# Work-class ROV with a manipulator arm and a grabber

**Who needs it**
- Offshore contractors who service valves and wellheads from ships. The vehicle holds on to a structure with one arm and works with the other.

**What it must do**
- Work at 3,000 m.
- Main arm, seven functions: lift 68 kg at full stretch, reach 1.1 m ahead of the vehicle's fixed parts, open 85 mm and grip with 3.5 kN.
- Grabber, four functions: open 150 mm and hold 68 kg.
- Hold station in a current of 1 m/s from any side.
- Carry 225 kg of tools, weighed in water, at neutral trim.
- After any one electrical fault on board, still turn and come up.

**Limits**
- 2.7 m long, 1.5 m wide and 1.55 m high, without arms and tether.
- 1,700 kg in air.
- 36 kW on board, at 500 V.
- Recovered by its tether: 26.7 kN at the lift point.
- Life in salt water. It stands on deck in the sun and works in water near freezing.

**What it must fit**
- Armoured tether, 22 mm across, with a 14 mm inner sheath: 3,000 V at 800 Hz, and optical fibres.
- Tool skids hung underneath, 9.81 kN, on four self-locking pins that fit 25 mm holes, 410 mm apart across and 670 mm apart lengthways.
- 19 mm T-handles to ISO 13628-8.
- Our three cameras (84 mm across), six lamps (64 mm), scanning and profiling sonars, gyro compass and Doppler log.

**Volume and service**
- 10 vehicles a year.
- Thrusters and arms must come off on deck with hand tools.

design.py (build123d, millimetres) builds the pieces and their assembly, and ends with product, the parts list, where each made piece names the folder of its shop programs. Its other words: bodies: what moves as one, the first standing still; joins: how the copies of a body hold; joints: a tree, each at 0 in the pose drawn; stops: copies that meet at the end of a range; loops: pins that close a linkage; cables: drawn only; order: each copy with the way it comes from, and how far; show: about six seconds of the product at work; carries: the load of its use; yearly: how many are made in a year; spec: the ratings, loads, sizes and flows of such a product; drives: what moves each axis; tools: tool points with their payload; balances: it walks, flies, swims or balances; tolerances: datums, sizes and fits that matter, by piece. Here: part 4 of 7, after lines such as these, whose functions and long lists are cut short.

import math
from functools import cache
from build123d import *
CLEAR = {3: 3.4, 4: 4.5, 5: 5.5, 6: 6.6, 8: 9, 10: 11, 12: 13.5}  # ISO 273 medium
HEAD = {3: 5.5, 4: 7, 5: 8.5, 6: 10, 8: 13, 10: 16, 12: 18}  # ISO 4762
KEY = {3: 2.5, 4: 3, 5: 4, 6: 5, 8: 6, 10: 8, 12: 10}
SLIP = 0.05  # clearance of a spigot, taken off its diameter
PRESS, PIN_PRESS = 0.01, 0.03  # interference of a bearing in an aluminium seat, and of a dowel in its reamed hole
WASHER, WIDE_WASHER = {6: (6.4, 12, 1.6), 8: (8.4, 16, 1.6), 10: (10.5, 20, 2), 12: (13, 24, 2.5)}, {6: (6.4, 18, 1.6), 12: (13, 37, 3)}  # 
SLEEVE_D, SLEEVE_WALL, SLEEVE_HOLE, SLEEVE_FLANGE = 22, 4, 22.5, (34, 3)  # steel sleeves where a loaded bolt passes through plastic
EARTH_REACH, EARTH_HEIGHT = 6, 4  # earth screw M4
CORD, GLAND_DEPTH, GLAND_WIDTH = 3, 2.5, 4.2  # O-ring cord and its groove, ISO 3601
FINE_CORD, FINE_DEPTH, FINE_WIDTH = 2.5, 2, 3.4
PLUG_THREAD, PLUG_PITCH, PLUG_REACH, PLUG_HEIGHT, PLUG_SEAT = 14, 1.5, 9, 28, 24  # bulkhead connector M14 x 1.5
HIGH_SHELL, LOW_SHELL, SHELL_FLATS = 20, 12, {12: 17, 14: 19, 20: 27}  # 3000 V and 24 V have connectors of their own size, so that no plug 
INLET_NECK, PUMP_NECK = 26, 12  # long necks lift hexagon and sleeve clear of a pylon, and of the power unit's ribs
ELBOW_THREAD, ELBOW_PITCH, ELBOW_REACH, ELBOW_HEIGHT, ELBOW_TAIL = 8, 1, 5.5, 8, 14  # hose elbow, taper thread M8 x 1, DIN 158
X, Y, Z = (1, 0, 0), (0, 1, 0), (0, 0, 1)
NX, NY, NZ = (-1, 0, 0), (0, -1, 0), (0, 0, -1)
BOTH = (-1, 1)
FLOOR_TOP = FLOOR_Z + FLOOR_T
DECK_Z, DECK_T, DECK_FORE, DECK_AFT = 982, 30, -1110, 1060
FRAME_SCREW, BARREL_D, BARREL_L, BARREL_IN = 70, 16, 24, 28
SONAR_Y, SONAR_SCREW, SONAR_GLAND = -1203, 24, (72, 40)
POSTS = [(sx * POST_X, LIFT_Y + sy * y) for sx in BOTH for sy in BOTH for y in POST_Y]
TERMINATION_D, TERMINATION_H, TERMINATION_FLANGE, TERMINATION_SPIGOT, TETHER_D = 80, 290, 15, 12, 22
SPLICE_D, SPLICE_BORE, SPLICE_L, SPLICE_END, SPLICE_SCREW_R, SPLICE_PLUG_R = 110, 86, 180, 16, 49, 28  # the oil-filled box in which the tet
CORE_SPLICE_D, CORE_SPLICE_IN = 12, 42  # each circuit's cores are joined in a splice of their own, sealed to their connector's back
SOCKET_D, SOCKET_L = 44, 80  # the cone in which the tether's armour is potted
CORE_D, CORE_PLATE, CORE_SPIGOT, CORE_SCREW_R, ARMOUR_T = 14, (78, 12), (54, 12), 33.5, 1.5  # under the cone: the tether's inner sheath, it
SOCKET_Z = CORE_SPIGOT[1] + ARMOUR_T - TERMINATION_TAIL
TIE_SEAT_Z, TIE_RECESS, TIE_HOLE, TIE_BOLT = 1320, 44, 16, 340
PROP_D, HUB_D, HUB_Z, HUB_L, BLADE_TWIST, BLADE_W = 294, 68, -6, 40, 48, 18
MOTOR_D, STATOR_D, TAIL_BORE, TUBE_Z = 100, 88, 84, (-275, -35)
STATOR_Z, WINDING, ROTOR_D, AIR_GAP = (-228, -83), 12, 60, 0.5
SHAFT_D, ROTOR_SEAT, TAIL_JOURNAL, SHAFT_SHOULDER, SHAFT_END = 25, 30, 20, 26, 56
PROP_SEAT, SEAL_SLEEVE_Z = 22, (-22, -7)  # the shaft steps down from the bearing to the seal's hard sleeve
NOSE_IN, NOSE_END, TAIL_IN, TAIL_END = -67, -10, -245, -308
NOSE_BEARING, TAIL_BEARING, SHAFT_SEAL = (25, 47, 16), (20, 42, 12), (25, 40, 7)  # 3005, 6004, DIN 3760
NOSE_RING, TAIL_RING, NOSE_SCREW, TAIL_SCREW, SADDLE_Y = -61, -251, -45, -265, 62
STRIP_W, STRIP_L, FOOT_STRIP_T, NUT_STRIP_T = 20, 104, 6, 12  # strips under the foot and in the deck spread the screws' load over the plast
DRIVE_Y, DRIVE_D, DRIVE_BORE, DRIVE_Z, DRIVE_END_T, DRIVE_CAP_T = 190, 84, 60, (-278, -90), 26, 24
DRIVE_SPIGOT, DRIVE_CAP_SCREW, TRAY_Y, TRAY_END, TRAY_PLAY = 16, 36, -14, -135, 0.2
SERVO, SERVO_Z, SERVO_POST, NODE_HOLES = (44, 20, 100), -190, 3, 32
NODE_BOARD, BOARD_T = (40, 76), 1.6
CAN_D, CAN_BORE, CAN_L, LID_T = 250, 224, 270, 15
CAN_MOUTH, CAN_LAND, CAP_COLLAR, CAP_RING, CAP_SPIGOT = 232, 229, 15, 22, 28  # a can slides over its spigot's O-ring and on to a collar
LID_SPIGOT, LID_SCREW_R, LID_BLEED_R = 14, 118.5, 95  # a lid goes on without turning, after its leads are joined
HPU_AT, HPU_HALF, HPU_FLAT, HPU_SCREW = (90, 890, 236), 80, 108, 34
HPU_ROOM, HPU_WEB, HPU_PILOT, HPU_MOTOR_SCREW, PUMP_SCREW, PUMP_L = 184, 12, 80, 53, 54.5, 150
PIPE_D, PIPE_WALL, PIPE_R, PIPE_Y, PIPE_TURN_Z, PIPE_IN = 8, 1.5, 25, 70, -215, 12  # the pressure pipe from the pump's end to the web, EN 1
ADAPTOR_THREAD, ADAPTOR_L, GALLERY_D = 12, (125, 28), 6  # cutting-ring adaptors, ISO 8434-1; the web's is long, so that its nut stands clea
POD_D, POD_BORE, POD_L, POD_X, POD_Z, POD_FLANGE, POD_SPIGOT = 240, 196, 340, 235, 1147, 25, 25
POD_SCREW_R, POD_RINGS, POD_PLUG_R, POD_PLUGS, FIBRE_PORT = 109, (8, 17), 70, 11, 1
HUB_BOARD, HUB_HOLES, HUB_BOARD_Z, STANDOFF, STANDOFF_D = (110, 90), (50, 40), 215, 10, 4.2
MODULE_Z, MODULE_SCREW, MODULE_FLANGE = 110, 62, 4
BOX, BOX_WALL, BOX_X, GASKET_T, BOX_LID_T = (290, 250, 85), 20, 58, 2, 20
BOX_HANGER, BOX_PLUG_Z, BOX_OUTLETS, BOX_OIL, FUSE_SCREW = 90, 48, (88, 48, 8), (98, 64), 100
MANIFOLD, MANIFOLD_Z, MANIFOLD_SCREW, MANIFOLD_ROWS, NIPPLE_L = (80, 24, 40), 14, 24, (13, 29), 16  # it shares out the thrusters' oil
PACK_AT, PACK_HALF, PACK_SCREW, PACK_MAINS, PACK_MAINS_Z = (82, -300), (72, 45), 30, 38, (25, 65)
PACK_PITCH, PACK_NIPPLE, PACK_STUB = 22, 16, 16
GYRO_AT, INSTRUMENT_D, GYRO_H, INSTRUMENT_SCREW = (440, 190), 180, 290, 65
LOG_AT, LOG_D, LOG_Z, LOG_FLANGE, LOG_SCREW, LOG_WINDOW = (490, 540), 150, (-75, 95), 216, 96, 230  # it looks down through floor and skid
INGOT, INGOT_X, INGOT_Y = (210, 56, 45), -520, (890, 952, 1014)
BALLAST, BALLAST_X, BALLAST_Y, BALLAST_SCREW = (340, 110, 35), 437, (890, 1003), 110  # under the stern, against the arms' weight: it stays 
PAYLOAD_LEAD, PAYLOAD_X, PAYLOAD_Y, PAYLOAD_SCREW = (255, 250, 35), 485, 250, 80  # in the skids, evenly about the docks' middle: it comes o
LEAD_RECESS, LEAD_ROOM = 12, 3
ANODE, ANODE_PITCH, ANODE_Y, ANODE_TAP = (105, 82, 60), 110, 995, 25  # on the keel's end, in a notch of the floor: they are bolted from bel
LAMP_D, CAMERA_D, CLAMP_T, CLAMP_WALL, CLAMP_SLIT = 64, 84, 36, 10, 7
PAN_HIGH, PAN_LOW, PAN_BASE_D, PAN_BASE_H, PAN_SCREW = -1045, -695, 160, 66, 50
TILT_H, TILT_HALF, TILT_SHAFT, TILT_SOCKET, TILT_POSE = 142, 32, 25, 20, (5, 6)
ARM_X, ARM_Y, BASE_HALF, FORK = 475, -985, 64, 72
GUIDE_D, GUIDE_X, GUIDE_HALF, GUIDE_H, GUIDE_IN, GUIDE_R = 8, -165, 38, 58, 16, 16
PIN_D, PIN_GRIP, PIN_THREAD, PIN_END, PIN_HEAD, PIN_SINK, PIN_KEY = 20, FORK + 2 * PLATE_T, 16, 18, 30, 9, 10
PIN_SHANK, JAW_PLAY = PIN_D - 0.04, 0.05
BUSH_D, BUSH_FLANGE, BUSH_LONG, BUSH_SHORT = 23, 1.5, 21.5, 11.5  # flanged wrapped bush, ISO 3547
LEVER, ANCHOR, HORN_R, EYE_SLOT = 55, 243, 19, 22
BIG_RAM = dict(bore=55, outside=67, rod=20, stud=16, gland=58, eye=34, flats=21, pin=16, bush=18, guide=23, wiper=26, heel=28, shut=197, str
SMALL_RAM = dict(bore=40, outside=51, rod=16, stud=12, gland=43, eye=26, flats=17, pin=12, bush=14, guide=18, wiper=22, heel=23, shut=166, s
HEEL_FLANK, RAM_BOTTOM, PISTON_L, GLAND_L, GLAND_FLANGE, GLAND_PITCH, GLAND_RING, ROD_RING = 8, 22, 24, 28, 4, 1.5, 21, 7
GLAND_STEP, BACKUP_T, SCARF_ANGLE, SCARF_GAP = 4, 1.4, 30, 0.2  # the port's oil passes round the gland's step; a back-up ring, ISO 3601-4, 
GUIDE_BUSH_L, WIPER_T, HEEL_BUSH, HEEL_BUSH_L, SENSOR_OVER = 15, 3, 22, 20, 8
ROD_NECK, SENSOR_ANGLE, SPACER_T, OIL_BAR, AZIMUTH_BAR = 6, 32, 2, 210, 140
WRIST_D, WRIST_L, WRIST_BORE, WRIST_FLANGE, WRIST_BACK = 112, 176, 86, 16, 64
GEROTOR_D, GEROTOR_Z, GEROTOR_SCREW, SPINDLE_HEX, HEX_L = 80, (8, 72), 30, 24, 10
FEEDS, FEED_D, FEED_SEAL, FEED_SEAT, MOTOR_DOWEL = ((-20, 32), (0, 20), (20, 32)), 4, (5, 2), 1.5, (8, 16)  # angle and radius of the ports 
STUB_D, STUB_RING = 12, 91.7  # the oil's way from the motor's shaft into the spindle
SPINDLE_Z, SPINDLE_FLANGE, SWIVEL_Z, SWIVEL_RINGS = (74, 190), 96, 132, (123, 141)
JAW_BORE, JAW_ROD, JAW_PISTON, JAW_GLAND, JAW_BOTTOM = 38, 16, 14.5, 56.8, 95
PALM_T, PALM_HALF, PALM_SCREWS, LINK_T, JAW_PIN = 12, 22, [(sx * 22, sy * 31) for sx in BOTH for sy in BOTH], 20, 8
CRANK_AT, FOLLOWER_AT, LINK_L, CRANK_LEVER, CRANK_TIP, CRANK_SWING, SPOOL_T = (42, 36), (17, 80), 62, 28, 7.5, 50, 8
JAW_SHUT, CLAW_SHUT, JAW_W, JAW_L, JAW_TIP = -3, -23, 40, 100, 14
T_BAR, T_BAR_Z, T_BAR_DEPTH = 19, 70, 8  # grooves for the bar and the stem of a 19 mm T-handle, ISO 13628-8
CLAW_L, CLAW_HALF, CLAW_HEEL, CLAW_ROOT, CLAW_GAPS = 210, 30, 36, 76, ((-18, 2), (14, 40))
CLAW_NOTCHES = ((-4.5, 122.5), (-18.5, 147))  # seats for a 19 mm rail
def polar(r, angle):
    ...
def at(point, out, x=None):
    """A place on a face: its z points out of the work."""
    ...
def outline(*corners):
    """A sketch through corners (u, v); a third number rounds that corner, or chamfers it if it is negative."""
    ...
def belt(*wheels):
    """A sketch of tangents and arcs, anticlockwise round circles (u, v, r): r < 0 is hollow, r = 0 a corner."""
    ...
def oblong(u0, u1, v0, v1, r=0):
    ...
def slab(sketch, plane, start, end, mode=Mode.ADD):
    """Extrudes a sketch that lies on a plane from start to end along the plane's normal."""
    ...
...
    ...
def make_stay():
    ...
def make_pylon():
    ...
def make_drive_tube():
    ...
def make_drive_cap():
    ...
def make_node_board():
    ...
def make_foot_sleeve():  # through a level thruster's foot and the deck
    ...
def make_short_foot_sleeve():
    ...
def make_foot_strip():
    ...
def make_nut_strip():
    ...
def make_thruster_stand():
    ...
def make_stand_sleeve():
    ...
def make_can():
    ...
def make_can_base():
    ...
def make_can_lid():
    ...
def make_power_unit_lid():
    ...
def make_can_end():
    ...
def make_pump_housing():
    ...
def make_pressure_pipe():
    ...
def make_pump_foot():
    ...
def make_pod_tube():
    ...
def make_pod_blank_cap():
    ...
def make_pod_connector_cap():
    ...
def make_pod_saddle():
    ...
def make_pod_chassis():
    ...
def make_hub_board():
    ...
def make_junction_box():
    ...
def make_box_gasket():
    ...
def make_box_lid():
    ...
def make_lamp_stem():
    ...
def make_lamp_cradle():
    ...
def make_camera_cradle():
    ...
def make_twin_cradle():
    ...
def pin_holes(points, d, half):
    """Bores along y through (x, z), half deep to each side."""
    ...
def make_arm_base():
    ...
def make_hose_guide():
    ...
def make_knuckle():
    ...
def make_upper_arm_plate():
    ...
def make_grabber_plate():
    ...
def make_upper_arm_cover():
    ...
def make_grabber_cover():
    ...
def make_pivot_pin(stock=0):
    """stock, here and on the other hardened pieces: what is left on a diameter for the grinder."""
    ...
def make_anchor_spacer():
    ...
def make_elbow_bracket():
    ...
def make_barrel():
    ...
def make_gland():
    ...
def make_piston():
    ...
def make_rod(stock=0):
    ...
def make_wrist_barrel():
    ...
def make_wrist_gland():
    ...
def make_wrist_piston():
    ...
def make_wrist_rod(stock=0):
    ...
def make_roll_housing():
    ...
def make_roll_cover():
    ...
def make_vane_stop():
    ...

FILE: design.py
def palm(cheek, pins, height):
    """The jaws' fork; its spigot is the gland of the jaw cylinder."""
    spigot, rod = JAW_BORE - SLIP, JAW_ROD + SLIP
    with BuildPart() as p:
        turned((rod, -JAW_GLAND), (spigot - 7, -JAW_GLAND), (spigot - 7, 4 - JAW_GLAND), (spigot, 4 - JAW_GLAND, -0.5), *groove(spigot, 12 - JAW_GLAND + BACKUP_T / 2, 1, FINE_DEPTH, FINE_WIDTH + BACKUP_T), (spigot, 0),
               (WRIST_D - 8, 0), (WRIST_D, 4), (WRIST_D, PALM_T), (rod, PALM_T), *ring_groove(rod, 22 - JAW_GLAND, -1, True))
        slab(cheek, SIDEWAYS, -PALM_HALF, PALM_HALF)
        slab(oblong(-WRIST_D, WRIST_D, PALM_T, height), SIDEWAYS, -LINK_T / 2 - 0.2, LINK_T / 2 + 0.2, CUT)
        drilled([Pos(0, 0, height)], JAW_BORE + 1, height - 7)
        pin_holes([(s * x, z) for s in BOTH for x, z in pins], JAW_PIN - PIN_PRESS, PALM_HALF)
        drilled(PALM_SEATS, CLEAR[8], PALM_T)
    return p.part


def make_gripper_palm():
    (cx, cz), (fx, fz) = CRANK_AT, FOLLOWER_AT
    return palm(belt((-cx - 9, PALM_T, 0), (cx + 9, PALM_T, 0), (cx, cz, 9), (fx, fz, 9.5), (-fx, fz, 9.5), (-cx, cz, 9)), (CRANK_AT, FOLLOWER_AT), fz + 10)


def make_grabber_palm():
    cx, cz = CRANK_AT
    return palm(belt((-cx - 9, PALM_T, 0), (cx + 9, PALM_T, 0), (cx, cz, 9), (0, cz - 2, 27), (-cx, cz, 9)), (CRANK_AT,), cz + 26)


def crank_lever(shut):
    """The circles of a crank's lever, whose round tip runs in the spool's groove: upper waist, tip, lower waist."""
    def along(u, v, r):
        a = math.radians(shut + CRANK_SWING / 2)
        return -u * math.cos(a) - v * math.sin(a), -u * math.sin(a) + v * math.cos(a), r

    return [along(CRANK_LEVER - 7, 11.2, -5.5), along(CRANK_LEVER, 0, CRANK_TIP), along(CRANK_LEVER - 7, -11.2, -5.5)]


def make_jaw_crank(stock=0):
    with BuildPart() as p:
        slab(belt((0, 0, 10.5), (0, LINK_L, 9), *crank_lever(JAW_SHUT)), SIDEWAYS, -LINK_T / 2, LINK_T / 2)
        pin_holes([(0, 0), (0, LINK_L)], JAW_PIN + JAW_PLAY - stock, LINK_T)
    return p.part


def make_jaw_follower():
    with BuildPart() as p:
        slab(belt((0, 0, 8.5), (0, LINK_L, 8.5)), SIDEWAYS, -LINK_T / 2, LINK_T / 2)
        pin_holes([(0, 0), (0, LINK_L)], JAW_PIN + JAW_PLAY, LINK_T)
    return p.part


def make_jaw():
    with BuildPart() as p:
        slab(belt((0, 0, 9), (-2, 44, 12), (JAW_FACE + 7, JAW_L - 7, 7), (JAW_FACE + 10, JAW_INNER[1], 10)), SIDEWAYS, -JAW_W / 2, JAW_W / 2)
        slab(oblong(-LINK_L, LINK_L, -LINK_L, JAW_INNER[1] + 10), SIDEWAYS, -LINK_T / 2 - 0.2, LINK_T / 2 + 0.2, CUT)
        slab(outline((-JAW_W, -LINK_L), (JAW_W, -LINK_L), (JAW_W / 2, 60), (JAW_TIP, JAW_L + 1), (-JAW_TIP, JAW_L + 1), (-JAW_W / 2, 60)), Plane.YZ, -LINK_L, LINK_L, KEEP)
        pin_holes([(T_BAR_X, T_BAR_Z)], T_BAR, JAW_W)
        drilled([Pos(T_BAR_X, 0, JAW_L)], T_BAR, JAW_L - T_BAR_Z)
        pin_holes([(0, 0), JAW_INNER], JAW_PIN - PIN_PRESS, JAW_W)
    return p.part


def make_claw(stock=0):
    tip = (-CRANK_AT[0], CLAW_L - 4, 4.5)
    with BuildPart() as p:
        slab(belt((0, 0, 10.5), (-22, 112, 44), tip, (-36, 108, -40), *crank_lever(CLAW_SHUT)), SIDEWAYS, -CLAW_HALF, CLAW_HALF)
        pin_holes(CLAW_NOTCHES, T_BAR, CLAW_HALF)
        for side in BOTH:
            slab(oblong(-LINK_L, LINK_L, -LINK_L, CLAW_HEEL), SIDEWAYS, side * LINK_T / 2, side * LINK_L, CUT)
        for start, end in CLAW_GAPS:  # its fingers pass those of the other claw
            slab(oblong(start, end, CLAW_ROOT, 2 * CLAW_L, 8.5), Plane.YZ, -2 * LINK_L, LINK_L, CUT)
        pin_holes([(0, 0)], JAW_PIN + JAW_PLAY - stock, LINK_T)
    return p.part


# ---------------------------------------------------------------- standard parts
@cache
def cap_screw(d, length):  # ISO 4762
    with BuildPart() as p:
        turned((0, -length), (d, -length, -0.05 * d), (d, 0), (HEAD[d], 0), (HEAD[d], d, -0.08 * d), (0, d))
        with BuildSketch(Plane.XY.offset(d)):
            RegularPolygon(KEY[d] / 2, 6, major_radius=False)
        extrude(amount=-0.55 * d, mode=CUT)
    return p.part


@cache
def sunk_screw(d, length):  # ISO 10642
    with BuildPart() as p:
        turned((0, -length), (d, -length, -0.1 * d), (d, -0.62 * d), (2.24 * d, 0), (0, 0))
        with BuildSketch():
            RegularPolygon(0.3 * d, 6, major_radius=False)
        extrude(amount=-0.44 * d, mode=CUT)
    return p.part


def hexagon(flats, start, end):
    with BuildSketch(mode=Mode.PRIVATE) as s:
        RegularPolygon(flats / 2, 6, major_radius=False)
    slab(s.sketch, Plane.XY, start, end)


def nut(d, flats, height, collar=0):
    with BuildPart() as p:
        hexagon(flats, 0, height)
        if collar:
            turned((0, height), (flats - 1.4, height), (flats - 4.8, collar), (0, collar))
        drilled([HERE], d, 0, 2 * height)
    return p.part


def ring(bore, outside, width):
    with BuildPart() as p:
        turned((bore, 0), (outside, 0), (outside, width), (bore, width))
    return p.part


def inner_ring(size):
    return ring(size[0], size[0] + round((size[1] - size[0]) * 0.32, 1), size[2])


def outer_ring(size):
    return ring(size[0] + round((size[1] - size[0]) * 0.32, 1) + 0.6, size[1], size[2])


def lip_seal(size, lip=3):
    bore, outside, width = size
    with BuildPart() as p:
        turned((bore + lip, 0), (outside, 0), (outside, width), (bore + lip, width), (bore - 0.4, width / 2))
    return p.part


@cache
def o_ring(bore, cord=CORD):
    with BuildPart() as p:
        Torus((bore + cord) / 2, cord / 2)
    return p.part


def backup_ring(outside, depth=FINE_DEPTH):
    """Its scarf cut lets it open over the spigot; the oil presses the two ends together."""
    bore = outside - 2 * depth
    with BuildPart() as p:
        turned((bore, 0), (outside, 0), (outside, BACKUP_T), (bore, BACKUP_T))
        with Locations(Pos(0, outside / 2, BACKUP_T / 2) * Rot(0, SCARF_ANGLE, 0)):
            Box(outside / 2, outside / 2, SCARF_GAP, mode=CUT)
    return p.part


def t_seal(d, inside=False):
    """A T-seal with a back-up ring on each side, for the groove of a piston of diameter d, or for that round a rod."""
    way, half = (1 if inside else -1), FINE_WIDTH / 2 - 0.25
    side = [(d + way * 2 * FINE_DEPTH, half), (d + way * 0.2, half), (d + way * 0.2, 0.6), (d - way * 0.6, 0.3)]
    with BuildPart() as p:
        turned(*side, *[(across, -z) for across, z in side[::-1]])
    return p.part


def seal_sleeve():
    with BuildPart() as p:
        turned((PROP_SEAT + SLIP, SEAL_SLEEVE_Z[0]), (SHAFT_D, SEAL_SLEEVE_Z[0], -0.6), (SHAFT_D, SEAL_SLEEVE_Z[1]), (PROP_SEAT + SLIP, SEAL_SLEEVE_Z[1]))
    return p.part


def dowel(d, length):  # ISO 2338, ISO 8734
    with BuildPart() as p:
        turned((0, 0), (d, 0, -0.1 * d), (d, length, -0.1 * d), (0, length))
    return p.part


def pull_dowel(d, length):  # ISO 8735
    with BuildPart() as p:
        turned((0, 0), (d, 0, -0.1 * d), (d, length, -0.05 * d), (6, length), (6, length - 12), (0, length - 12))
    return p.part


def flanged_bush(length):
    with BuildPart() as p:
        turned((PIN_D + 0.04, BUSH_FLANGE - length), (BUSH_D, BUSH_FLANGE - length, -0.5), (BUSH_D, 0), (30, 0), (30, BUSH_FLANGE), (PIN_D + 0.04, BUSH_FLANGE))
    return p.part


def barrel_nut(d):
    """The slot in its end shows how its thread lies."""
    with BuildPart() as p:
        peg([at((-BARREL_L / 2, 0, 0), X)], BARREL_D, BARREL_L)
        drilled([HERE], d, BARREL_D, BARREL_D)
        slab(oblong(BARREL_L / 2 - 2.5, BARREL_L, -1, 1), Plane.XY, -BARREL_D, BARREL_D, CUT)
    return p.part


def slotted_nut(d, outside, height):  # DIN 981
    with BuildPart() as p:
        turned((d, 0), (outside - 10, 0), (outside, 3), (outside, height), (d, height))
        with PolarLocations(outside / 2, 4):
            Box(5, 6, 3 * height, mode=CUT)
    return p.part


def connector(d=PLUG_THREAD, neck=0, bore=0):
    """A bulkhead socket with its keyed plug and locking sleeve, a hose coupling or, with a bore, a cable gland."""
    with BuildPart() as p:
        hexagon(SHELL_FLATS[d], neck, neck + 6)
        turned((0, -PLUG_REACH), (d, -PLUG_REACH), (d, 0), (d + 4, 0), (d + 4, neck + 8), (d + 7, neck + 8), (d + 7, neck + 21), (d + 1, neck + PLUG_HEIGHT), (0, neck + PLUG_HEIGHT))
        if bore:
            drilled([HERE], bore, PLUG_REACH, neck + PLUG_HEIGHT)
    return p.part


def pipe_adaptor(length):
    """With its cutting ring and union nut."""
    way = PIPE_D - 2 * PIPE_WALL
    with BuildPart() as p:
        hexagon(17, 0, length - 18)
        hexagon(17, length - 14, length)
        turned((0, -PLUG_REACH), (ADAPTOR_THREAD, -PLUG_REACH), (ADAPTOR_THREAD, 0), (14, 0), (14, length), (0, length))
        drilled([Pos(0, 0, length)], PIPE_D, PIPE_IN)
        drilled([Pos(0, 0, length)], way, length + PLUG_REACH)
    return p.part


def relief_valve():
    with BuildPart() as p:
        turned((0, -PLUG_REACH), (PLUG_THREAD, -PLUG_REACH), (PLUG_THREAD, 0), (18, 0), (18, 14, -1), (0, 14))
        hexagon(19, 0, 6)
    return p.part


def hose_elbow():
    """Its tail points along x."""
    with BuildPart() as p:
        turned((0, -ELBOW_REACH), (ELBOW_THREAD, -ELBOW_REACH), (ELBOW_THREAD, 0), (12, 0), (12, ELBOW_HEIGHT + 5, -1), (0, ELBOW_HEIGHT + 5))
        peg([at((0, 0, ELBOW_HEIGHT), X)], 8, ELBOW_TAIL)
    return p.part


def blanking_plug(d=ELBOW_THREAD, reach=ELBOW_REACH):  # DIN 906
    with BuildPart() as p:
        turned((0, -reach), (d, -reach), (d, 2.5, -0.5), (0, 2.5))
        with BuildSketch(Plane.XY.offset(2.5)):
            RegularPolygon(d / 4, 6, major_radius=False)
        extrude(amount=-4, mode=CUT)
    return p.part


def earth_screw():
    """With its lock washer and ring lug."""
    with BuildPart() as p:
        turned((0, -EARTH_REACH), (4, -EARTH_REACH), (4, 0), (8, 0), (8, 2), (7, 2), (7, EARTH_HEIGHT, 1), (0, EARTH_HEIGHT))
    return p.part


def core_splice():
    """z = 0 is its connector's seat."""
    with BuildPart() as p:
        turned((0, -CORE_SPLICE_IN), (CORE_SPLICE_D, -CORE_SPLICE_IN, -1), (CORE_SPLICE_D, -PLUG_REACH), (0, -PLUG_REACH))
    return p.part


def socket_resin():
    with BuildPart() as p:
        turned((TETHER_D, 0), (SOCKET_D - SLIP, 0), (TETHER_D + 3 - SLIP, SOCKET_L), (TETHER_D, SOCKET_L))
    return p.part


# ---------------------------------------------------------------- bought units
def stator():
    bore, (start, end) = ROTOR_D + 2 * AIR_GAP, STATOR_Z
    with BuildPart() as p:
        turned((bore + 2, start - WINDING), (TAIL_BORE - 4, start - WINDING, -3), (TAIL_BORE - 4, start), (STATOR_D - SLIP, start), (STATOR_D - SLIP, end), (TAIL_BORE - 4, end),
               (TAIL_BORE - 4, end + WINDING, -3), (bore + 2, end + WINDING), (bore, end), (bore, start))
    return p.part


def rotor():
    with BuildPart() as p:
        turned((ROTOR_SEAT, STATOR_Z[0]), (ROTOR_D, STATOR_Z[0]), (ROTOR_D, STATOR_Z[1]), (ROTOR_SEAT, STATOR_Z[1]))
    return p.part


def servo_drive():
    with BuildPart() as p:
        slab(oblong(-SERVO[0] / 2, SERVO[0] / 2, -SERVO[2] / 2, SERVO[2] / 2), Plane.XY, 0, SERVO[1])
        peg(on_level(NODE_POSTS, SERVO[1]), 6, SERVO_POST)
        drilled(NODE_POSTS, CLEAR[3], 0, 2 * SERVO[1])
    return p.part


def flanged_module(size, screw, hole):
    with BuildPart() as p:
        slab(oblong(-screw - 8, screw + 8, -size[1] / 2, size[1] / 2), Plane.XY, 0, MODULE_FLANGE)
        slab(oblong(-size[0] / 2, size[0] / 2, -size[1] / 2, size[1] / 2, 3), Plane.XY, 0, size[2])
        drilled([Pos(s * screw, 0, MODULE_FLANGE) for s in BOTH], hole, MODULE_FLANGE)
    return p.part


def transformer():
    with BuildPart() as p:
        turned((13, 0), (216, 0, -8), (216, 190, -8), (150, 190), (150, 205), (40, 205), (40, 180), (13, 180))
    return p.part


def pump_motor():
    with BuildPart() as p:
        turned((0, -6), (HPU_PILOT - SLIP, -6), (HPU_PILOT - SLIP, 0), (128, 0), (128, 240, -6), (0, 240))
        slab(oblong(-62, 62, -62, 62, 8), Plane.XY, 0, 22)
        drilled(on_level(HPU_MOTOR_SCREWS, 0, NZ), 10, 20)
        drilled([at((0, 0, -6), NZ)], 19.05, 34)  # splined to the pump's shaft
    return p.part


def pump():  # two-bolt flange ISO 3019-2, size 80
    with BuildPart() as p:
        turned((0, -PUMP_L), (76, -PUMP_L, -6), (84, -14), (HPU_PILOT - SLIP, -14), (HPU_PILOT - SLIP, 6), (19, 6), (19, 48), (0, 48))
        slab(belt((PUMP_SCREW, 0, 12), (0, 0, 47), (-PUMP_SCREW, 0, 12), (0, 0, 47)), Plane.XY, -14, 0)
        drilled([Pos(s * PUMP_SCREW, 0, 0) for s in BOTH], CLEAR[10], 14)
        drilled([PUMP_OUTLET], ADAPTOR_THREAD, 12)
    return p.part


def valve_pack():
    with BuildPart() as p:
        slab(oblong(-PACK_HALF[0], PACK_HALF[0], -PACK_HALF[1], PACK_HALF[1], 4), Plane.XY, 0, 125)
        slab(oblong(-66, 66, -40, 40, 20), Plane.XY, 125, 235)
        peg([Pos(x, 0, 235) for x in (-36, 0, 36)], 20, 22)
        peg([pack_main(x, y, line) for x in BOTH for y in BOTH for line in range(2)], 24, PACK_STUB)
        peg(PACK_PORTS, 12, PACK_NIPPLE)
        drilled(on_level(PACK_SCREWS, 0, NZ), 10, 20)
    return p.part


def compensator(transmitter=False):
    with BuildPart() as p:
        turned((0, 0), (110, 0), (110, 18), (98, 18), (98, 250), (110, 250), (110, 275, -4), (26, 275), (26, 295), (14, 295), (14, 385, -2), (0, 385))
        peg([at((0, 0, 40), Y)], 14, 66)
        if transmitter:
            peg([LEVEL_GLAND], 14, 20)
        drilled(on_level(BLADDER_SCREWS, 0, NZ), 10, 18)
    return p.part


def oil_manifold():
    with BuildPart() as p:
        slab(oblong(-MANIFOLD[0] / 2, MANIFOLD[0] / 2, -MANIFOLD[1] / 2, MANIFOLD[1] / 2, 2), Plane.XY, 0, MANIFOLD[2])
        peg(MANIFOLD_PORTS, 12, NIPPLE_L)
        drilled(MANIFOLD_SEATS, CLEAR[6], MANIFOLD[2])
    return p.part


def gyro_compass():
    with BuildPart() as p:
        turned((0, 0), (INSTRUMENT_D, 0), (INSTRUMENT_D, 20), (INSTRUMENT_D - 16, 20), (INSTRUMENT_D - 16, GYRO_H - 20), (INSTRUMENT_D, GYRO_H - 20), (INSTRUMENT_D, GYRO_H, -3),
               (20, GYRO_H), (20, GYRO_H + 22), (0, GYRO_H + 22))
        drilled(on_level(INSTRUMENT_SCREWS, 0, NZ), 10, 18)
    return p.part


def doppler_log():
    head, top = LOG_Z
    with BuildPart() as p:
        turned((0, head), (LOG_D - 70, head), (LOG_D, head + 20), (LOG_D, 0), (LOG_FLANGE, 0), (LOG_FLANGE, 20), (LOG_D, 20), (LOG_D, top, -3), (20, top), (20, top + 22), (0, top + 22))
        drilled(on_level(LOG_SCREWS, 0, NZ), 10, 18)
    return p.part


def lead_plan(size, more=0):
    return oblong(-size[0] / 2 - more, size[0] / 2 + more, -size[1] / 2 - more, size[1] / 2 + more, 10 + more)


def ballast_slab(size, seats):
    with BuildPart() as p:
        slab(lead_plan(size), Plane.XY, 0, size[2])
        counterbored(seats, 10, size[2], LEAD_RECESS)
    return p.part


def ingot(size, tap=0):
    length, width, height = size
    with BuildPart() as p:
        slab(outline((-width / 2, 0), (width / 2, 0), (width / 2 - 5, height, 4), (5 - width / 2, height, 4)), Plane.YZ, -length / 2, length / 2)
        if tap:
            drilled([ANODE_NUT], 10, tap)
        else:
            counterbored([INGOT_SEAT], 10, height, height)
    return p.part


def bend_restrictor():
    with BuildPart() as p:
        turned((TETHER_D + 1, -30), (39.9, -30), (39.9, 0), (46, 0), (TETHER_D + 5, 95), (TETHER_D + 1, 95))
    return p.part


def lamp():
    with BuildPart() as p:
        turned((0, -112), (20, -112), (20, -90), (LAMP_D, -90, -6), (LAMP_D, 45), (76, 55), (76, 78, -2), (62, 78), (62, 70), (0, 70))
    return p.part


def camera():
    with BuildPart() as p:
        turned((0, -100), (20, -100), (20, -78), (CAMERA_D, -78, -5), (CAMERA_D, 85), (76, 85), (76, 105), (0, 105))
    return p.part


def camera_bezel():
    with BuildPart() as p:
        turned((76, 85), (94, 85), (94, 122, -4), (68, 122), (68, 105), (76, 105))
    return p.part


def port_glass(d, rise):
    with BuildPart() as p:
        turned((0, 0), (d, 0), (d, rise, rise / 2), (0, rise))
    return p.part


def sonar(d, height):
    with BuildPart() as p:
        turned((0, 0), (d, 0), (d, height - 40), (d - 26, height - 16, 6), (d - 26, height), (0, height))
        peg([at((0, 0, SONAR_GLAND[1]), X)], 18, SONAR_GLAND[0])
        drilled([at((0, s * SONAR_SCREW, 0), NZ) for s in BOTH], 8, 18)
    return p.part


def sonar_head(d, height):
    with BuildPart() as p:
        turned((0, 0), (d, 0, -3), (d - 8, height, 20), (0, height))
    return p.part


def pan_base():
    with BuildPart() as p:
        turned((0, 0), (PAN_BASE_D, 0), (PAN_BASE_D, PAN_BASE_H - 14, 8), (70, PAN_BASE_H), (40.1, PAN_BASE_H), (40.1, 30), (0, 30))
        peg([at((0, PAN_BASE_D / 4, 28), Y)], 20, PAN_BASE_D / 4 + 22)
        drilled([at((s * PAN_SCREW, 0, 0), NZ) for s in BOTH], 10, 20)
    return p.part


def pan_head():
    with BuildPart() as p:
        turned((0, 30.1), (40, 30.1), (40, PAN_BASE_H + 0.1), (62, PAN_BASE_H + 0.1), (62, TILT_H), (0, TILT_H))
        peg([at((-TILT_HALF, 0, TILT_H), X)], 104, 2 * TILT_HALF)
        drilled([at((TILT_HALF, 0, TILT_H), X)], TILT_SHAFT, 2 * TILT_HALF)
    return p.part


def tilt_shaft():
    end = TILT_HALF + 1 + TILT_SOCKET
    with BuildPart() as p:
        peg([at((-end, 0, 0), X)], TILT_SHAFT - 2 * SLIP, 2 * end)
        drilled(TILT_TAPS, 6, TILT_SHAFT)
    return p.part


def gerotor_case():
    with BuildPart() as p:
        turned((0, GEROTOR_Z[0]), (GEROTOR_D, GEROTOR_Z[0]), (GEROTOR_D, GEROTOR_Z[1], -2), (30.1, GEROTOR_Z[1]), (30.1, 30), (0, 30))
        counterbored(GEROTOR_SEATS, 8, GEROTOR_Z[1], 14)
        drilled(on_level(MOTOR_PORTS, GEROTOR_Z[0], NZ), FEED_D, 12)
        drilled(on_level([MOTOR_DOWEL_AT], GEROTOR_Z[0], NZ), MOTOR_DOWEL[0] + 0.02, MOTOR_DOWEL[1] / 2 + 2)
    return p.part


def gerotor_shaft():
    with BuildPart() as p:
        turned((0, 30.1), (30, 30.1), (30, SPINDLE_Z[0]), (0, SPINDLE_Z[0]))
        hexagon(SPINDLE_HEX - 0.25, SPINDLE_Z[0], SPINDLE_Z[0] + HEX_L)
        turned((0, SPINDLE_Z[0]), (STUB_D - SLIP, SPINDLE_Z[0]), *groove(STUB_D - SLIP, STUB_RING - BACKUP_T / 2, 1, FINE_DEPTH, FINE_WIDTH + BACKUP_T), (STUB_D - SLIP, JAW_BOTTOM - 0.3, -0.3), (0, JAW_BOTTOM - 0.3))
        drilled([Pos(0, 0, JAW_BOTTOM)], 4, 48)
    return p.part


def stroke_sensor(ram):
    """It lies along the barrel in two bands, and follows the piston's magnet."""
    d, (start, end) = ram["outside"], sensor_span(ram)
    with BuildPart() as p:
        peg([Pos(0, 0, z) for z in (50, ram_mouth(ram) - 60)], d + 1.6, 10)
        peg([Pos(*polar(d / 2 + 4, SENSOR_ANGLE), start)], 9, end - start)
        drilled([HERE], d, 0, end)
    return p.part


TILT_TAPS = [at((s * (TILT_HALF + 1 + TILT_SOCKET / 2), -TILT_SHAFT / 2, 0), NY) for s in BOTH]


def copies(piece, frames, *places):
    return [f * p * piece for f in frames for p in places or [HERE]]


def up(*heights):
    return [Pos(0, 0, z) for z in heights]


def across(length):
    """The place of a pin or bush of that length that lies along y, centred."""
    return at((0, -length / 2, 0), Y)


if __name__ == "__main__":
    BIG, SMALL = slice(0, 5), slice(5, 6)
    DRIVES = spread(THRUSTERS, [DRIVE])
    MOUTHS = [b * Pos(0, 0, ram_mouth(r)) for b, r in zip(BARRELS, RAM_SIZES)]
    PISTONS = [e * Pos(0, 0, piston_top(r)) for e, r in zip(EYES, RAM_SIZES)]
    JAW_PISTONS = spread(SPOOLS, up(-JAW_ROD_L))
    ANCHORS = [b * Pos(-ANCHOR, 0, 0) * Rot(-90, 0, 0) for b in BASES] + [ARM_PIVOTS[k] for k in (1, 7, 2)]
    assembly = Compound(children=[
        SIDES[0] * make_starboard_plate(),  # Starboard plate-1
        SIDES[1] * make_port_plate(),  # Port plate-1
        *copies(make_grille(), SIDES),  # Grille
        *copies(sunk_screw(8, 60), SIDES, *EAR_SEATS),  # Grille screw
        *copies(barrel_nut(8), SIDES, *EAR_NUTS),  # Grille nut
        HERE * make_fore_floor(),  # Fore floor-1
        HERE * make_aft_floor(),  # Aft floor-1
        HERE * make_fore_deck(),  # Fore deck-1
        HERE * make_aft_deck(),  # Aft deck-1
        *copies(sunk_screw(10, FRAME_SCREW), FRAME_SCREWS),  # Frame screw
        *copies(barrel_nut(10), FRAME_NUTS),  # Barrel nut
        HERE * make_front_bar(),  # Front bar-1
        *copies(make_bar_bracket(), BRACKETS),  # Bar bracket
        *copies(sunk_screw(8, 60), BRACKETS, *BAR_SCREWS),  # Bar screw
        *copies(cap_screw(10, 50), BRACKETS, *BRACKET_SCREWS),  # Bracket screw
        *copies(make_lift_post(), [Pos(x, y, FLOOR_TOP) for x, y in POSTS]),  # Lift post
        *copies(make_floor_sleeve(), FLOOR_SLEEVES),  # Floor sleeve
        *copies(make_deck_sleeve(), POST_HEADS),  # Deck sleeve
        HERE * make_keel_frame(),  # Keel frame-1
        HERE * make_starboard_skid(),  # Starboard skid-1
        HERE * make_port_skid(),  # Port skid-1
        *copies(ring(*WASHER[10]), sum(SKID_SEATS, [])),  # Skid screw washer
        *copies(cap_screw(10, 50), sum(SKID_SEATS, []), *up(WASHER[10][2])),  # Skid screw
        HERE * make_head_frame(),  # Head frame-1
        *copies(cap_screw(12, 90), POST_FEET),  # Keel bolt
        *copies(cap_screw(12, 65), POST_HEADS, *up(SLEEVE_FLANGE[1])),  # Head bolt
        *copies(ingot(ANODE, tap=ANODE_TAP), ANODES),  # Anode
        *copies(cap_screw(10, 40), ANODES, ANODE_SEAT),  # Anode bolt
        Pos(0, 0, DECK_Z) * make_termination(),  # Termination-1
        Pos(0, 0, DECK_Z + SOCKET_Z) * socket_resin(),  # Socket resin-1

        CORE * make_gland_plate(),  # Gland plate-1
        *copies(o_ring(CORE_SPIGOT[0] - 5), [CORE], *up(CORE_SPIGOT[1] / 2)),  # Gland plate O-ring
        *copies(cap_screw(5, 20), [CORE], *CORE_SCREWS),  # Gland plate screw
        CORE * CORE_GLAND * connector(HIGH_SHELL, bore=CORE_D),  # Core gland-1
        *copies(earth_screw(), [CORE * CORE_EARTH, SPLICE * SPLICE_EARTH]),  # Termination earth screw
        SPLICE * make_termination_box(),  # Termination box-1
        *copies(o_ring(SPLICE_BORE - 5), [SPLICE], *up(-TERMINATION_SPIGOT / 2)),  # Termination O-ring
        *copies(cap_screw(6, 60), SPLICE_SCREWS),  # Termination screw
        *copies(connector(HIGH_SHELL), [SPLICE], *SPLICE_PLUGS[:2]),  # Termination connector
        *copies(core_splice(), [SPLICE], *SPLICE_PLUGS[:2]),  # Core splice
        *copies(connector(), spread([SPLICE], SPLICE_PLUGS[2:]) + spread(PODS, [POD_PORTS[FIBRE_PORT]])),  # Fibre connector
        *copies(hose_elbow(), [SPLICE], SPLICE_OIL),  # Termination fitting
        Pos(0, 0, DECK_Z + TERMINATION_H) * bend_restrictor(),  # Bend restrictor-1
        HERE * make_fore_starboard_float(),  # Fore starboard float-1
        HERE * make_fore_port_float(),  # Fore port float-1
        HERE * make_aft_starboard_float(),  # Aft starboard float-1
        HERE * make_aft_port_float(),  # Aft port float-1
        *copies(make_float_hatch(), HANDS),  # Float hatch
        *copies(ring(*WIDE_WASHER[12]), TIE_SEATS),  # Float washer
        *copies(cap_screw(12, TIE_BOLT), TIE_SEATS, *up(WIDE_WASHER[12][2])),  # Float bolt
        HERE * make_fore_belly_float(),  # Fore belly float-1
        HERE * make_aft_belly_float(),  # Aft belly float-1
        *copies(ring(*WIDE_WASHER[12]), sum(BELLY_SEATS, [])),  # Belly bolt washer
        *copies(cap_screw(12, 120), sum(BELLY_SEATS, []), *up(WIDE_WASHER[12][2])),  # Belly bolt
        *copies(make_wing_float(), WINGS),  # Wing float
        *copies(ring(*WIDE_WASHER[12]), WINGS, *WING_SEATS),  # Wing bolt washer
        *copies(cap_screw(12, 70), spread(WINGS, WING_SEATS), *up(WIDE_WASHER[12][2])),  # Wing bolt
        *copies(make_flank_float(), FLANKS),  # Flank float
        *copies(ring(*WIDE_WASHER[12]), FLANKS, *FLANK_SEATS),  # Flank bolt washer
        *copies(cap_screw(12, TIE_BOLT), spread(FLANKS, FLANK_SEATS), *up(WIDE_WASHER[12][2])),  # Flank bolt
        *copies(ingot(INGOT), INGOTS),  # Trim lead
        *copies(cap_screw(10, 65), INGOTS, INGOT_SEAT),  # Trim bolt
        *copies(ballast_slab(BALLAST, BALLAST_SEATS), BALLASTS),  # Stern lead
        *copies(cap_screw(10, 50), BALLASTS, *BALLAST_SEATS),  # Stern lead bolt
        *copies(ballast_slab(PAYLOAD_LEAD, PAYLOAD_SEATS), PAYLOAD_LEADS),  # Payload lead
        *copies(cap_screw(10, 50), PAYLOAD_LEADS, *PAYLOAD_SEATS),  # Payload lead bolt

        *copies(make_motor_tube(), THRUSTERS),  # Motor tube
        *copies(make_motor_nose(), THRUSTERS),  # Motor nose
        *copies(make_motor_tail(), THRUSTERS),  # Motor tail
        *copies(stator(), THRUSTERS),  # Thruster stator
        *copies(rotor(), THRUSTERS),  # Thruster rotor
        *copies(make_propeller_shaft(), THRUSTERS),  # Propeller shaft
        *copies(inner_ring(NOSE_BEARING), THRUSTERS, *up(NOSE_IN)),  # Nose bearing inner
        *copies(outer_ring(NOSE_BEARING), THRUSTERS, *up(NOSE_IN)),  # Nose bearing outer
        *copies(inner_ring(TAIL_BEARING), THRUSTERS, *up(TAIL_IN - TAIL_BEARING[2])),  # Tail bearing inner
        *copies(outer_ring(TAIL_BEARING), THRUSTERS, *up(TAIL_IN - TAIL_BEARING[2])),  # Tail bearing outer
        *copies(lip_seal(SHAFT_SEAL), THRUSTERS, *up(NOSE_END - SHAFT_SEAL[2])),  # Shaft seal
        *copies(seal_sleeve(), THRUSTERS),  # Seal sleeve
        *copies(o_ring(STATOR_D - 5), THRUSTERS, *up(NOSE_RING)),  # Nose O-ring
        *copies(o_ring(TAIL_BORE - 5), THRUSTERS, *up(TAIL_RING)),  # Tail O-ring
        *copies(dowel(8, 50), THRUSTERS, at((-25, 0, 0), X)),  # Drive pin
        *copies(make_propeller(), THRUSTERS),  # Propeller
        *copies(nut(16, 24, 14.8, 19.6), THRUSTERS, *up(HUB_Z + HUB_L)),  # Propeller nut
        *copies(make_duct(), THRUSTERS),  # Duct
        *copies(make_pylon(), THRUSTERS),  # Pylon
        *copies(make_stay(), THRUSTERS),  # Stay
        *copies(sunk_screw(6, 25), THRUSTERS, *STAY_SEATS),  # Stay screw
        *copies(ring(*WASHER[8]), THRUSTERS, *SADDLE_SEATS),  # Saddle screw washer
        *copies(cap_screw(8, 30), spread(THRUSTERS, SADDLE_SEATS), *up(WASHER[8][2])),  # Saddle screw
        *copies(cap_screw(8, 16), THRUSTERS, NOSE_SEAT),  # Nose screw
        *copies(ring(*WASHER[8]), THRUSTERS, *DUCT_SEATS),  # Duct screw washer
        *copies(cap_screw(8, 50), spread(THRUSTERS, DUCT_SEATS), *up(WASHER[8][2])),  # Duct screw
        *copies(make_foot_sleeve(), LEVEL_THRUSTERS, *FOOT_SLEEVES),  # Foot sleeve
        *copies(make_short_foot_sleeve(), UPRIGHT_THRUSTERS, *FOOT_SLEEVES),  # Short foot sleeve
        *copies(make_foot_strip(), THRUSTERS, *FOOT_STRIPS),  # Foot strip
        *copies(make_nut_strip(), LEVEL_THRUSTERS, *NUT_STRIPS),  # Nut strip
        *copies(cap_screw(10, 55), spread(LEVEL_THRUSTERS, FOOT_SEATS), *up(FOOT_STRIP_T)),  # Foot screw
        *copies(cap_screw(10, 45), spread(UPRIGHT_THRUSTERS, FOOT_SEATS), *up(FOOT_STRIP_T)),  # Short foot screw
        *copies(make_drive_tube(), DRIVES),  # Drive tube
        *copies(make_drive_cap(), DRIVES),  # Drive cap
        *copies(o_ring(DRIVE_BORE - 5), DRIVES, *up(DRIVE_Z[0] + DRIVE_SPIGOT / 2)),  # Drive O-ring
        *copies(cap_screw(5, 30), DRIVES, *DRIVE_CAP_SEATS),  # Drive cap screw
        *copies(servo_drive(), DRIVES, SERVO_AT),  # Servo drive
        *copies(make_node_board(), DRIVES, NODE_AT),  # Node board
        *copies(cap_screw(3, 30), DRIVES, *spread([NODE_AT], on_level(NODE_POSTS, BOARD_T))),  # Node screw
        *copies(connector(), THRUSTERS, MOTOR_PLUG, DRIVE * PHASE_PLUG),  # Thruster connector
        *copies(connector(neck=INLET_NECK), DRIVES, INLET_PLUG),  # Inlet connector
        *copies(hose_elbow(), THRUSTERS, MOTOR_OIL_PORT),  # Thruster fitting
        *copies(earth_screw(), THRUSTERS, MOTOR_EARTH, DRIVE * DRIVE_EARTH),  # Thruster earth screw
        *copies(make_thruster_stand(), STANDS),  # Thruster stand
        *copies(make_stand_sleeve(), STANDS, *on_level(STAND_SCREWS, -DECK_T)),  # Stand sleeve
        *copies(ring(*WIDE_WASHER[12]), STANDS, *STAND_SCREWS),  # Stand bolt washer
        *copies(cap_screw(12, 50), spread(STANDS, STAND_SCREWS), *up(WIDE_WASHER[12][2])),  # Stand bolt

        *copies(make_can(), CANS),  # Can
        *copies(make_can_base(), TANKS),  # Can base
        *copies(make_can_lid(), CAN_LIDS[:2]),  # Can lid
        CAN_LIDS[2] * make_power_unit_lid(),  # Power unit lid-1
        CAN_END * make_can_end(),  # Can end-1
        *copies(o_ring(CAN_LAND - 5), CANS, *up(CAP_RING)),  # Can O-ring
        *copies(sunk_screw(5, 20), CANS, *CAP_SCREWS),  # Collar screw
        *copies(o_ring(CAN_BORE - 5), CAN_TOPS, *up(LID_SPIGOT / 2)),  # Lid O-ring
        *copies(sunk_screw(5, 25), CAN_TOPS, *CAN_SCREWS),  # Can screw
        *copies(hose_elbow(), spread(TANKS, CAN_FITTINGS) + HPU_FITTINGS),  # Can fitting
        *copies(hose_elbow(), HPU_BLEEDS),  # Bleed elbow
        *copies(blanking_plug(), spread(CAN_LIDS, [LID_BLEED]) + spread(BOXES, [BOX_BLEED]) + [SPLICE * SPLICE_BLEED] + spread(THRUSTERS, [MOTOR_BLEED]) + [BOXES[0] * BOX_OIL_PORT]),  # Bleed plug
        *copies(earth_screw(), CAN_LIDS, LID_EARTH),  # Can earth screw
        *copies(connector(HIGH_SHELL), CAN_LIDS[:2], LID_PLUGS[0]),  # Primary connector
        *copies(connector(), CAN_LIDS, LID_PLUGS[1]),  # Can connector
        CAN_LIDS[2] * LID_PLUGS[0] * connector(LOW_SHELL),  # Logic connector-1
        *copies(transformer(), TANKS, *up(CAP_SPIGOT)),  # Transformer
        *copies(cap_screw(12, 200), TANKS, *up(CAP_SPIGOT + 180)),  # Transformer bolt
        *copies(cap_screw(10, 90), TANKS, *TANK_SCREWS),  # Tank screw
        HPU * make_pump_housing(),  # Pump housing-1
        HPU * Pos(0, 0, HPU_WEB) * pump_motor(),  # Pump motor-1
        HPU * Pos(0, 0, -HPU_WEB) * pump(),  # Pump-1
        *copies(cap_screw(10, 40), [HPU], *HPU_MOTOR_SCREWS),  # Pump motor screw
        *copies(cap_screw(10, 35), [HPU], *PUMP_SCREWS),  # Pump screw
        *copies(connector(neck=PUMP_NECK), [HPU], *HPU_PORTS),  # Pump coupling
        HPU * ADAPTORS[0] * pipe_adaptor(ADAPTOR_L[0]),  # Web adaptor-1
        HPU * ADAPTORS[1] * pipe_adaptor(ADAPTOR_L[1]),  # Pump adaptor-1
        HPU * make_pressure_pipe(),  # Pressure pipe-1
        Pos(*HPU_AT[:2], FLOOR_TOP) * make_pump_foot(),  # Pump foot-1
        *copies(cap_screw(12, 130), HPU_SCREWS),  # Pump foot bolt
        *copies(valve_pack(), PACKS),  # Valve pack
        *copies(compensator(), BLADDERS),  # Compensator
        *copies(compensator(transmitter=True), HUNG),  # Thruster compensator
        *copies(ring(*WASHER[10]), HUNG, *HUNG_SCREWS),  # Compensator screw washer
        *copies(cap_screw(10, 35), spread(HUNG, HUNG_SCREWS), *up(WASHER[10][2])),  # Compensator screw
        *copies(oil_manifold(), BOXES, MANIFOLD_AT),  # Oil manifold
        *copies(cap_screw(6, 50), spread(BOXES, [MANIFOLD_AT]), *MANIFOLD_SEATS),  # Manifold screw
        INSTRUMENTS[0] * gyro_compass(),  # Gyro compass-1
        INSTRUMENTS[1] * doppler_log(),  # Altimeter-1
        *copies(ring(*WASHER[10]), FLOOR_FIXINGS),  # Floor screw washer
        *copies(cap_screw(10, 50), FLOOR_FIXINGS, *up(WASHER[10][2])),  # Floor screw

        *copies(make_pod_tube(), PODS),  # Pod tube
        *copies(make_pod_connector_cap(), PODS),  # Pod connector cap
        *copies(make_pod_blank_cap(), PODS, POD_ENDS[1]),  # Pod blank cap
        *copies(o_ring(POD_BORE - 5), PODS, *spread(POD_ENDS, up(*POD_RINGS))),  # Pod O-ring
        *copies(cap_screw(8, 30), PODS, *spread(POD_ENDS, POD_SCREWS)),  # Pod screw
        *copies(connector(), PODS, *POD_PORTS[:FIBRE_PORT]),  # Pod inlet connector
        *copies(connector(LOW_SHELL), PODS, *POD_PORTS[FIBRE_PORT + 1:]),  # Pod connector
        *copies(relief_valve(), PODS, POD_ENDS[1] * POD_VENT),  # Pod relief valve
        *copies(earth_screw(), PODS, POD_EARTH),  # Pod earth screw
        *copies(make_pod_chassis(), PODS),  # Pod chassis
        *copies(cap_screw(6, 12), PODS, *CHASSIS_SCREWS),  # Chassis screw
        *copies(flanged_module((108, 80, 45), MODULE_SCREW, CLEAR[4]), PODS, MODULES[0]),  # Converter
        *copies(flanged_module((108, 80, 60), MODULE_SCREW, 4), PODS, MODULES[1]),  # Multiplexer
        *copies(cap_screw(4, 12), PODS, *MODULE_SCREWS),  # Module screw
        *copies(ring(3, STANDOFF_D, STANDOFF), PODS, *spread([HUB], on_level(HUB_POSTS, -STANDOFF))),  # Standoff
        *copies(make_hub_board(), PODS, HUB),  # Hub board
        *copies(cap_screw(3, 8), PODS, *spread([HUB], on_level(HUB_POSTS, BOARD_T))),  # Hub screw
        *copies(make_pod_saddle(), PODS, *SADDLES),  # Pod saddle
        *copies(ring(*WASHER[12]), PODS, *SADDLE_BOLTS),  # Saddle bolt washer
        *copies(cap_screw(12, 220), spread(PODS, SADDLE_BOLTS), *up(WASHER[12][2])),  # Saddle bolt
        *copies(make_junction_box(), BOXES),  # Junction box
        *copies(make_box_gasket(), BOXES, *up(BOX[2])),  # Box gasket
        *copies(make_box_lid(), BOXES, *up(BOX[2] + GASKET_T - 0.3)),  # Box lid
        *copies(ring(*WIDE_WASHER[6]), BOXES, *LID_SCREWS),  # Lid screw washer
        *copies(cap_screw(6, 35), spread(BOXES, LID_SCREWS), *up(WIDE_WASHER[6][2])),  # Lid screw
        *copies(flanged_module((180, 130, 50), FUSE_SCREW, CLEAR[6]), BOXES, *up(BOX_WALL)),  # Fuse module
        *copies(cap_screw(6, 12), BOXES, *FUSE_SCREWS),  # Fuse screw
        *copies(connector(), [b * p for k, b in enumerate(BOXES) for p in box_plugs(k)]),  # Box connector
        *copies(connector(), [b * BOX_PLUGS[n] for b, n in zip(BOXES, OIL_INLETS)]),  # Box coupling
        BOXES[1] * BOX_OIL_PORT * hose_elbow(),  # Box fitting-1
        *copies(earth_screw(), BOXES, BOX_EARTH),  # Box earth screw
        *copies(sunk_screw(8, 40), BOXES, *BOX_HANGERS),  # Box screw

        SONARS[0] * sonar(112, 150),  # Scanning sonar-1
        SONARS[0] * Pos(0, 0, 150) * sonar_head(118, 76),  # Scanning sonar head-1
        SONARS[1] * sonar(106, 118),  # Profiling sonar-1
        SONARS[1] * Pos(0, 0, 118) * sonar_head(98, 52),  # Profiling sonar boot-1
        *copies(cap_screw(8, 50), BRACKETS, *SONAR_SCREWS),  # Sonar screw
        *copies(make_lamp_stem(), STEMS),  # Lamp stem
        *copies(ring(*WASHER[10]), STEM_SEATS[:2]),  # High stem screw washer
        *copies(cap_screw(10, 40), STEM_SEATS[:2], *up(WASHER[10][2])),  # High stem screw
        *copies(sunk_screw(10, 50), STEM_SEATS[2:]),  # Low stem screw
        *copies(lamp(), LAMPS),  # Lamp
        *copies(port_glass(62, 10), LAMPS, *up(70)),  # Lamp glass
        *copies(camera(), CAMERAS),  # Camera
        *copies(camera_bezel(), CAMERAS),  # Camera bezel
        *copies(port_glass(68, 20), CAMERAS, *up(105)),  # Camera glass
        *copies(pan_base(), PANS),  # Pan base
        *copies(pan_head(), PANS),  # Pan head
        *copies(tilt_shaft(), TILTS),  # Tilt shaft
        *copies(ring(*WASHER[10]), PAN_SCREWS[2:]),  # Pan screw washer
        *copies(cap_screw(10, 35), PAN_SCREWS[2:], *up(WASHER[10][2])),  # Pan screw
        CRADLES[0] * make_twin_cradle(),  # Twin cradle-1
        CRADLES[2] * make_lamp_cradle(),  # Lamp cradle-1
        *copies(make_camera_cradle(), CRADLES[1::2]),  # Camera cradle
        *copies(ring(*WASHER[6]), CRADLES, CRADLE_SEAT),  # Cradle screw washer
        *copies(cap_screw(6, 25), spread(CRADLES, [CRADLE_SEAT]), *up(WASHER[6][2])),  # Cradle screw
        *copies(cap_screw(6, 30), PINCHES),  # Pinch screw

        *copies(make_arm_base(), BASES),  # Arm base
        *copies(cap_screw(12, 90), BASES, *BASE_SEATS),  # Base bolt
        *copies(make_hose_guide(), BASES, Pos(GUIDE_X, 0, BASE_HALF)),  # Hose guide
        *copies(make_knuckle(), KNUCKLES),  # Knuckle
        *copies(flanged_bush(BUSH_LONG), spread(KNUCKLES, KNUCKLE_BUSHES) + spread([ELBOW], ELBOW_BUSHES)),  # Pivot bush
        *copies(make_pivot_pin(), spread(BASES, BASE_PINS) + spread(ARM_PIVOTS, [PIN_SEAT])),  # Pivot pin
        *copies(nut(PIN_THREAD, 24, 13.5, 16.4), ARM_PIVOTS, at((0, PIN_GRIP / 2, 0), Y)),  # Pivot nut
        *copies(make_anchor_spacer(), ANCHORS, *[at((0, s * FORK / 2, 0), (0, -s, 0)) for s in BOTH]),  # Anchor spacer
        *copies(make_upper_arm_plate(), UPPERS[:1], *PLATES),  # Upper arm plate
        *copies(make_grabber_plate(), UPPERS[1:], *PLATES),  # Grabber plate
        UPPERS[0] * make_upper_arm_cover(),  # Upper arm cover-1
        UPPERS[1] * make_grabber_cover(),  # Grabber cover-1
        *copies(cap_screw(5, 70), spread(UPPERS[:1], spread(PLATES, ARM_COVER_SEATS)) + spread(UPPERS[1:], spread(PLATES, GRABBER_COVER_SEATS))),  # Cover screw
        *copies(make_barrel(), BARRELS[BIG]),  # Cylinder barrel
        *copies(make_gland(), MOUTHS[BIG]),  # Cylinder gland
        *copies(make_piston(), PISTONS[BIG]),  # Cylinder piston
        *copies(make_rod(), EYES[BIG]),  # Cylinder rod
        *copies(o_ring(BIG_RAM["bore"] - 4, FINE_CORD), MOUTHS[BIG], *up(-GLAND_RING)),  # Gland seal
        *copies(backup_ring(BIG_RAM["bore"]), MOUTHS[BIG], *up(FINE_WIDTH / 2 - GLAND_RING)),  # Gland back-up ring
        *copies(t_seal(BIG_RAM["rod"], True), MOUTHS[BIG], *up(-ROD_RING)),  # Rod seal
        *copies(t_seal(BIG_RAM["bore"]), PISTONS[BIG], *up(3 - PISTON_L / 2)),  # Piston seal
        *copies(ring(BIG_RAM["rod"] + 0.04, BIG_RAM["guide"], GUIDE_BUSH_L), MOUTHS[BIG], *up(-GLAND_L)),  # Guide bush
        *copies(lip_seal((BIG_RAM["rod"], BIG_RAM["wiper"], WIPER_T), 1.5), MOUTHS[BIG], *up(GLAND_FLANGE - WIPER_T)),  # Wiper
        *copies(ring(BIG_RAM["pin"] + 0.04, BIG_RAM["bush"], 20), EYES[BIG], across(20)),  # Eye bush
        *copies(dowel(BIG_RAM["pin"], 65), EYES[BIG], across(65)),  # Eye pin

        *copies(stroke_sensor(BIG_RAM), SENSORS[:-1]),  # Stroke sensor
        *copies(ring(BIG_RAM["bore"] - 11.9, BIG_RAM["bore"] - 4, 4), [PISTONS[k] for k in SENSED], *up(2 - PISTON_L)),  # Piston magnet
        BARRELS[5] * make_wrist_barrel(),  # Wrist cylinder barrel-1
        MOUTHS[5] * make_wrist_gland(),  # Wrist cylinder gland-1
        PISTONS[5] * make_wrist_piston(),  # Wrist cylinder piston-1
        EYES[5] * make_wrist_rod(),  # Wrist cylinder rod-1
        *copies(o_ring(SMALL_RAM["bore"] - 4, FINE_CORD), MOUTHS[SMALL], *up(-GLAND_RING)),  # Wrist gland seal
        *copies(backup_ring(SMALL_RAM["bore"]), MOUTHS[SMALL], *up(FINE_WIDTH / 2 - GLAND_RING)),  # Wrist gland back-up ring
        *copies(t_seal(SMALL_RAM["rod"], True), MOUTHS[SMALL], *up(-ROD_RING)),  # Wrist rod seal
        *copies(t_seal(SMALL_RAM["bore"]), PISTONS[SMALL], *up(3 - PISTON_L / 2)),  # Wrist piston seal
        *copies(ring(SMALL_RAM["rod"] + 0.04, SMALL_RAM["guide"], GUIDE_BUSH_L), MOUTHS[SMALL], *up(-GLAND_L)),  # Wrist guide bush
        *copies(lip_seal((SMALL_RAM["rod"], SMALL_RAM["wiper"], WIPER_T), 1.5), MOUTHS[SMALL], *up(GLAND_FLANGE - WIPER_T)),  # Wrist wiper
        *copies(ring(SMALL_RAM["pin"] + 0.04, SMALL_RAM["bush"], 15), EYES[SMALL], across(15)),  # Wrist eye bush
        *copies(dowel(SMALL_RAM["pin"], 40), EYES[SMALL], across(40)),  # Wrist eye pin
        *copies(stroke_sensor(SMALL_RAM), SENSORS[-1:]),  # Wrist stroke sensor
        *copies(ring(SMALL_RAM["bore"] - 11.9, SMALL_RAM["bore"] - 4, 4), PISTONS[SMALL], *up(2 - PISTON_L)),  # Wrist piston magnet
        *copies(ring(PIN_D + 0.04, HEEL_BUSH, HEEL_BUSH_L), [b * p for b, r in zip(BARRELS, RAM_SIZES) for p in heel_bushes(r)]),  # Heel bush
        *copies(hose_elbow(), sum(RAM_PORTS, []) + spread([ROLL], ROLL_PORTS) + spread(HOUSINGS, [WRIST_PORT])),  # Hose elbow

        ELBOW * make_elbow_bracket(),  # Elbow bracket-1
        *copies(cap_screw(10, 60), [ELBOW], *ELBOW_SEATS),  # Elbow screw
        ROLL * make_roll_housing(),  # Roll housing-1
        ROLL * make_roll_cover(),  # Roll cover-1
        *copies(cap_screw(8, 25), [ROLL], *ROLL_COVER_SEATS, *STOP_SEATS),  # Roll screw
        ROLL * make_vane_stop(),  # Vane stop-1
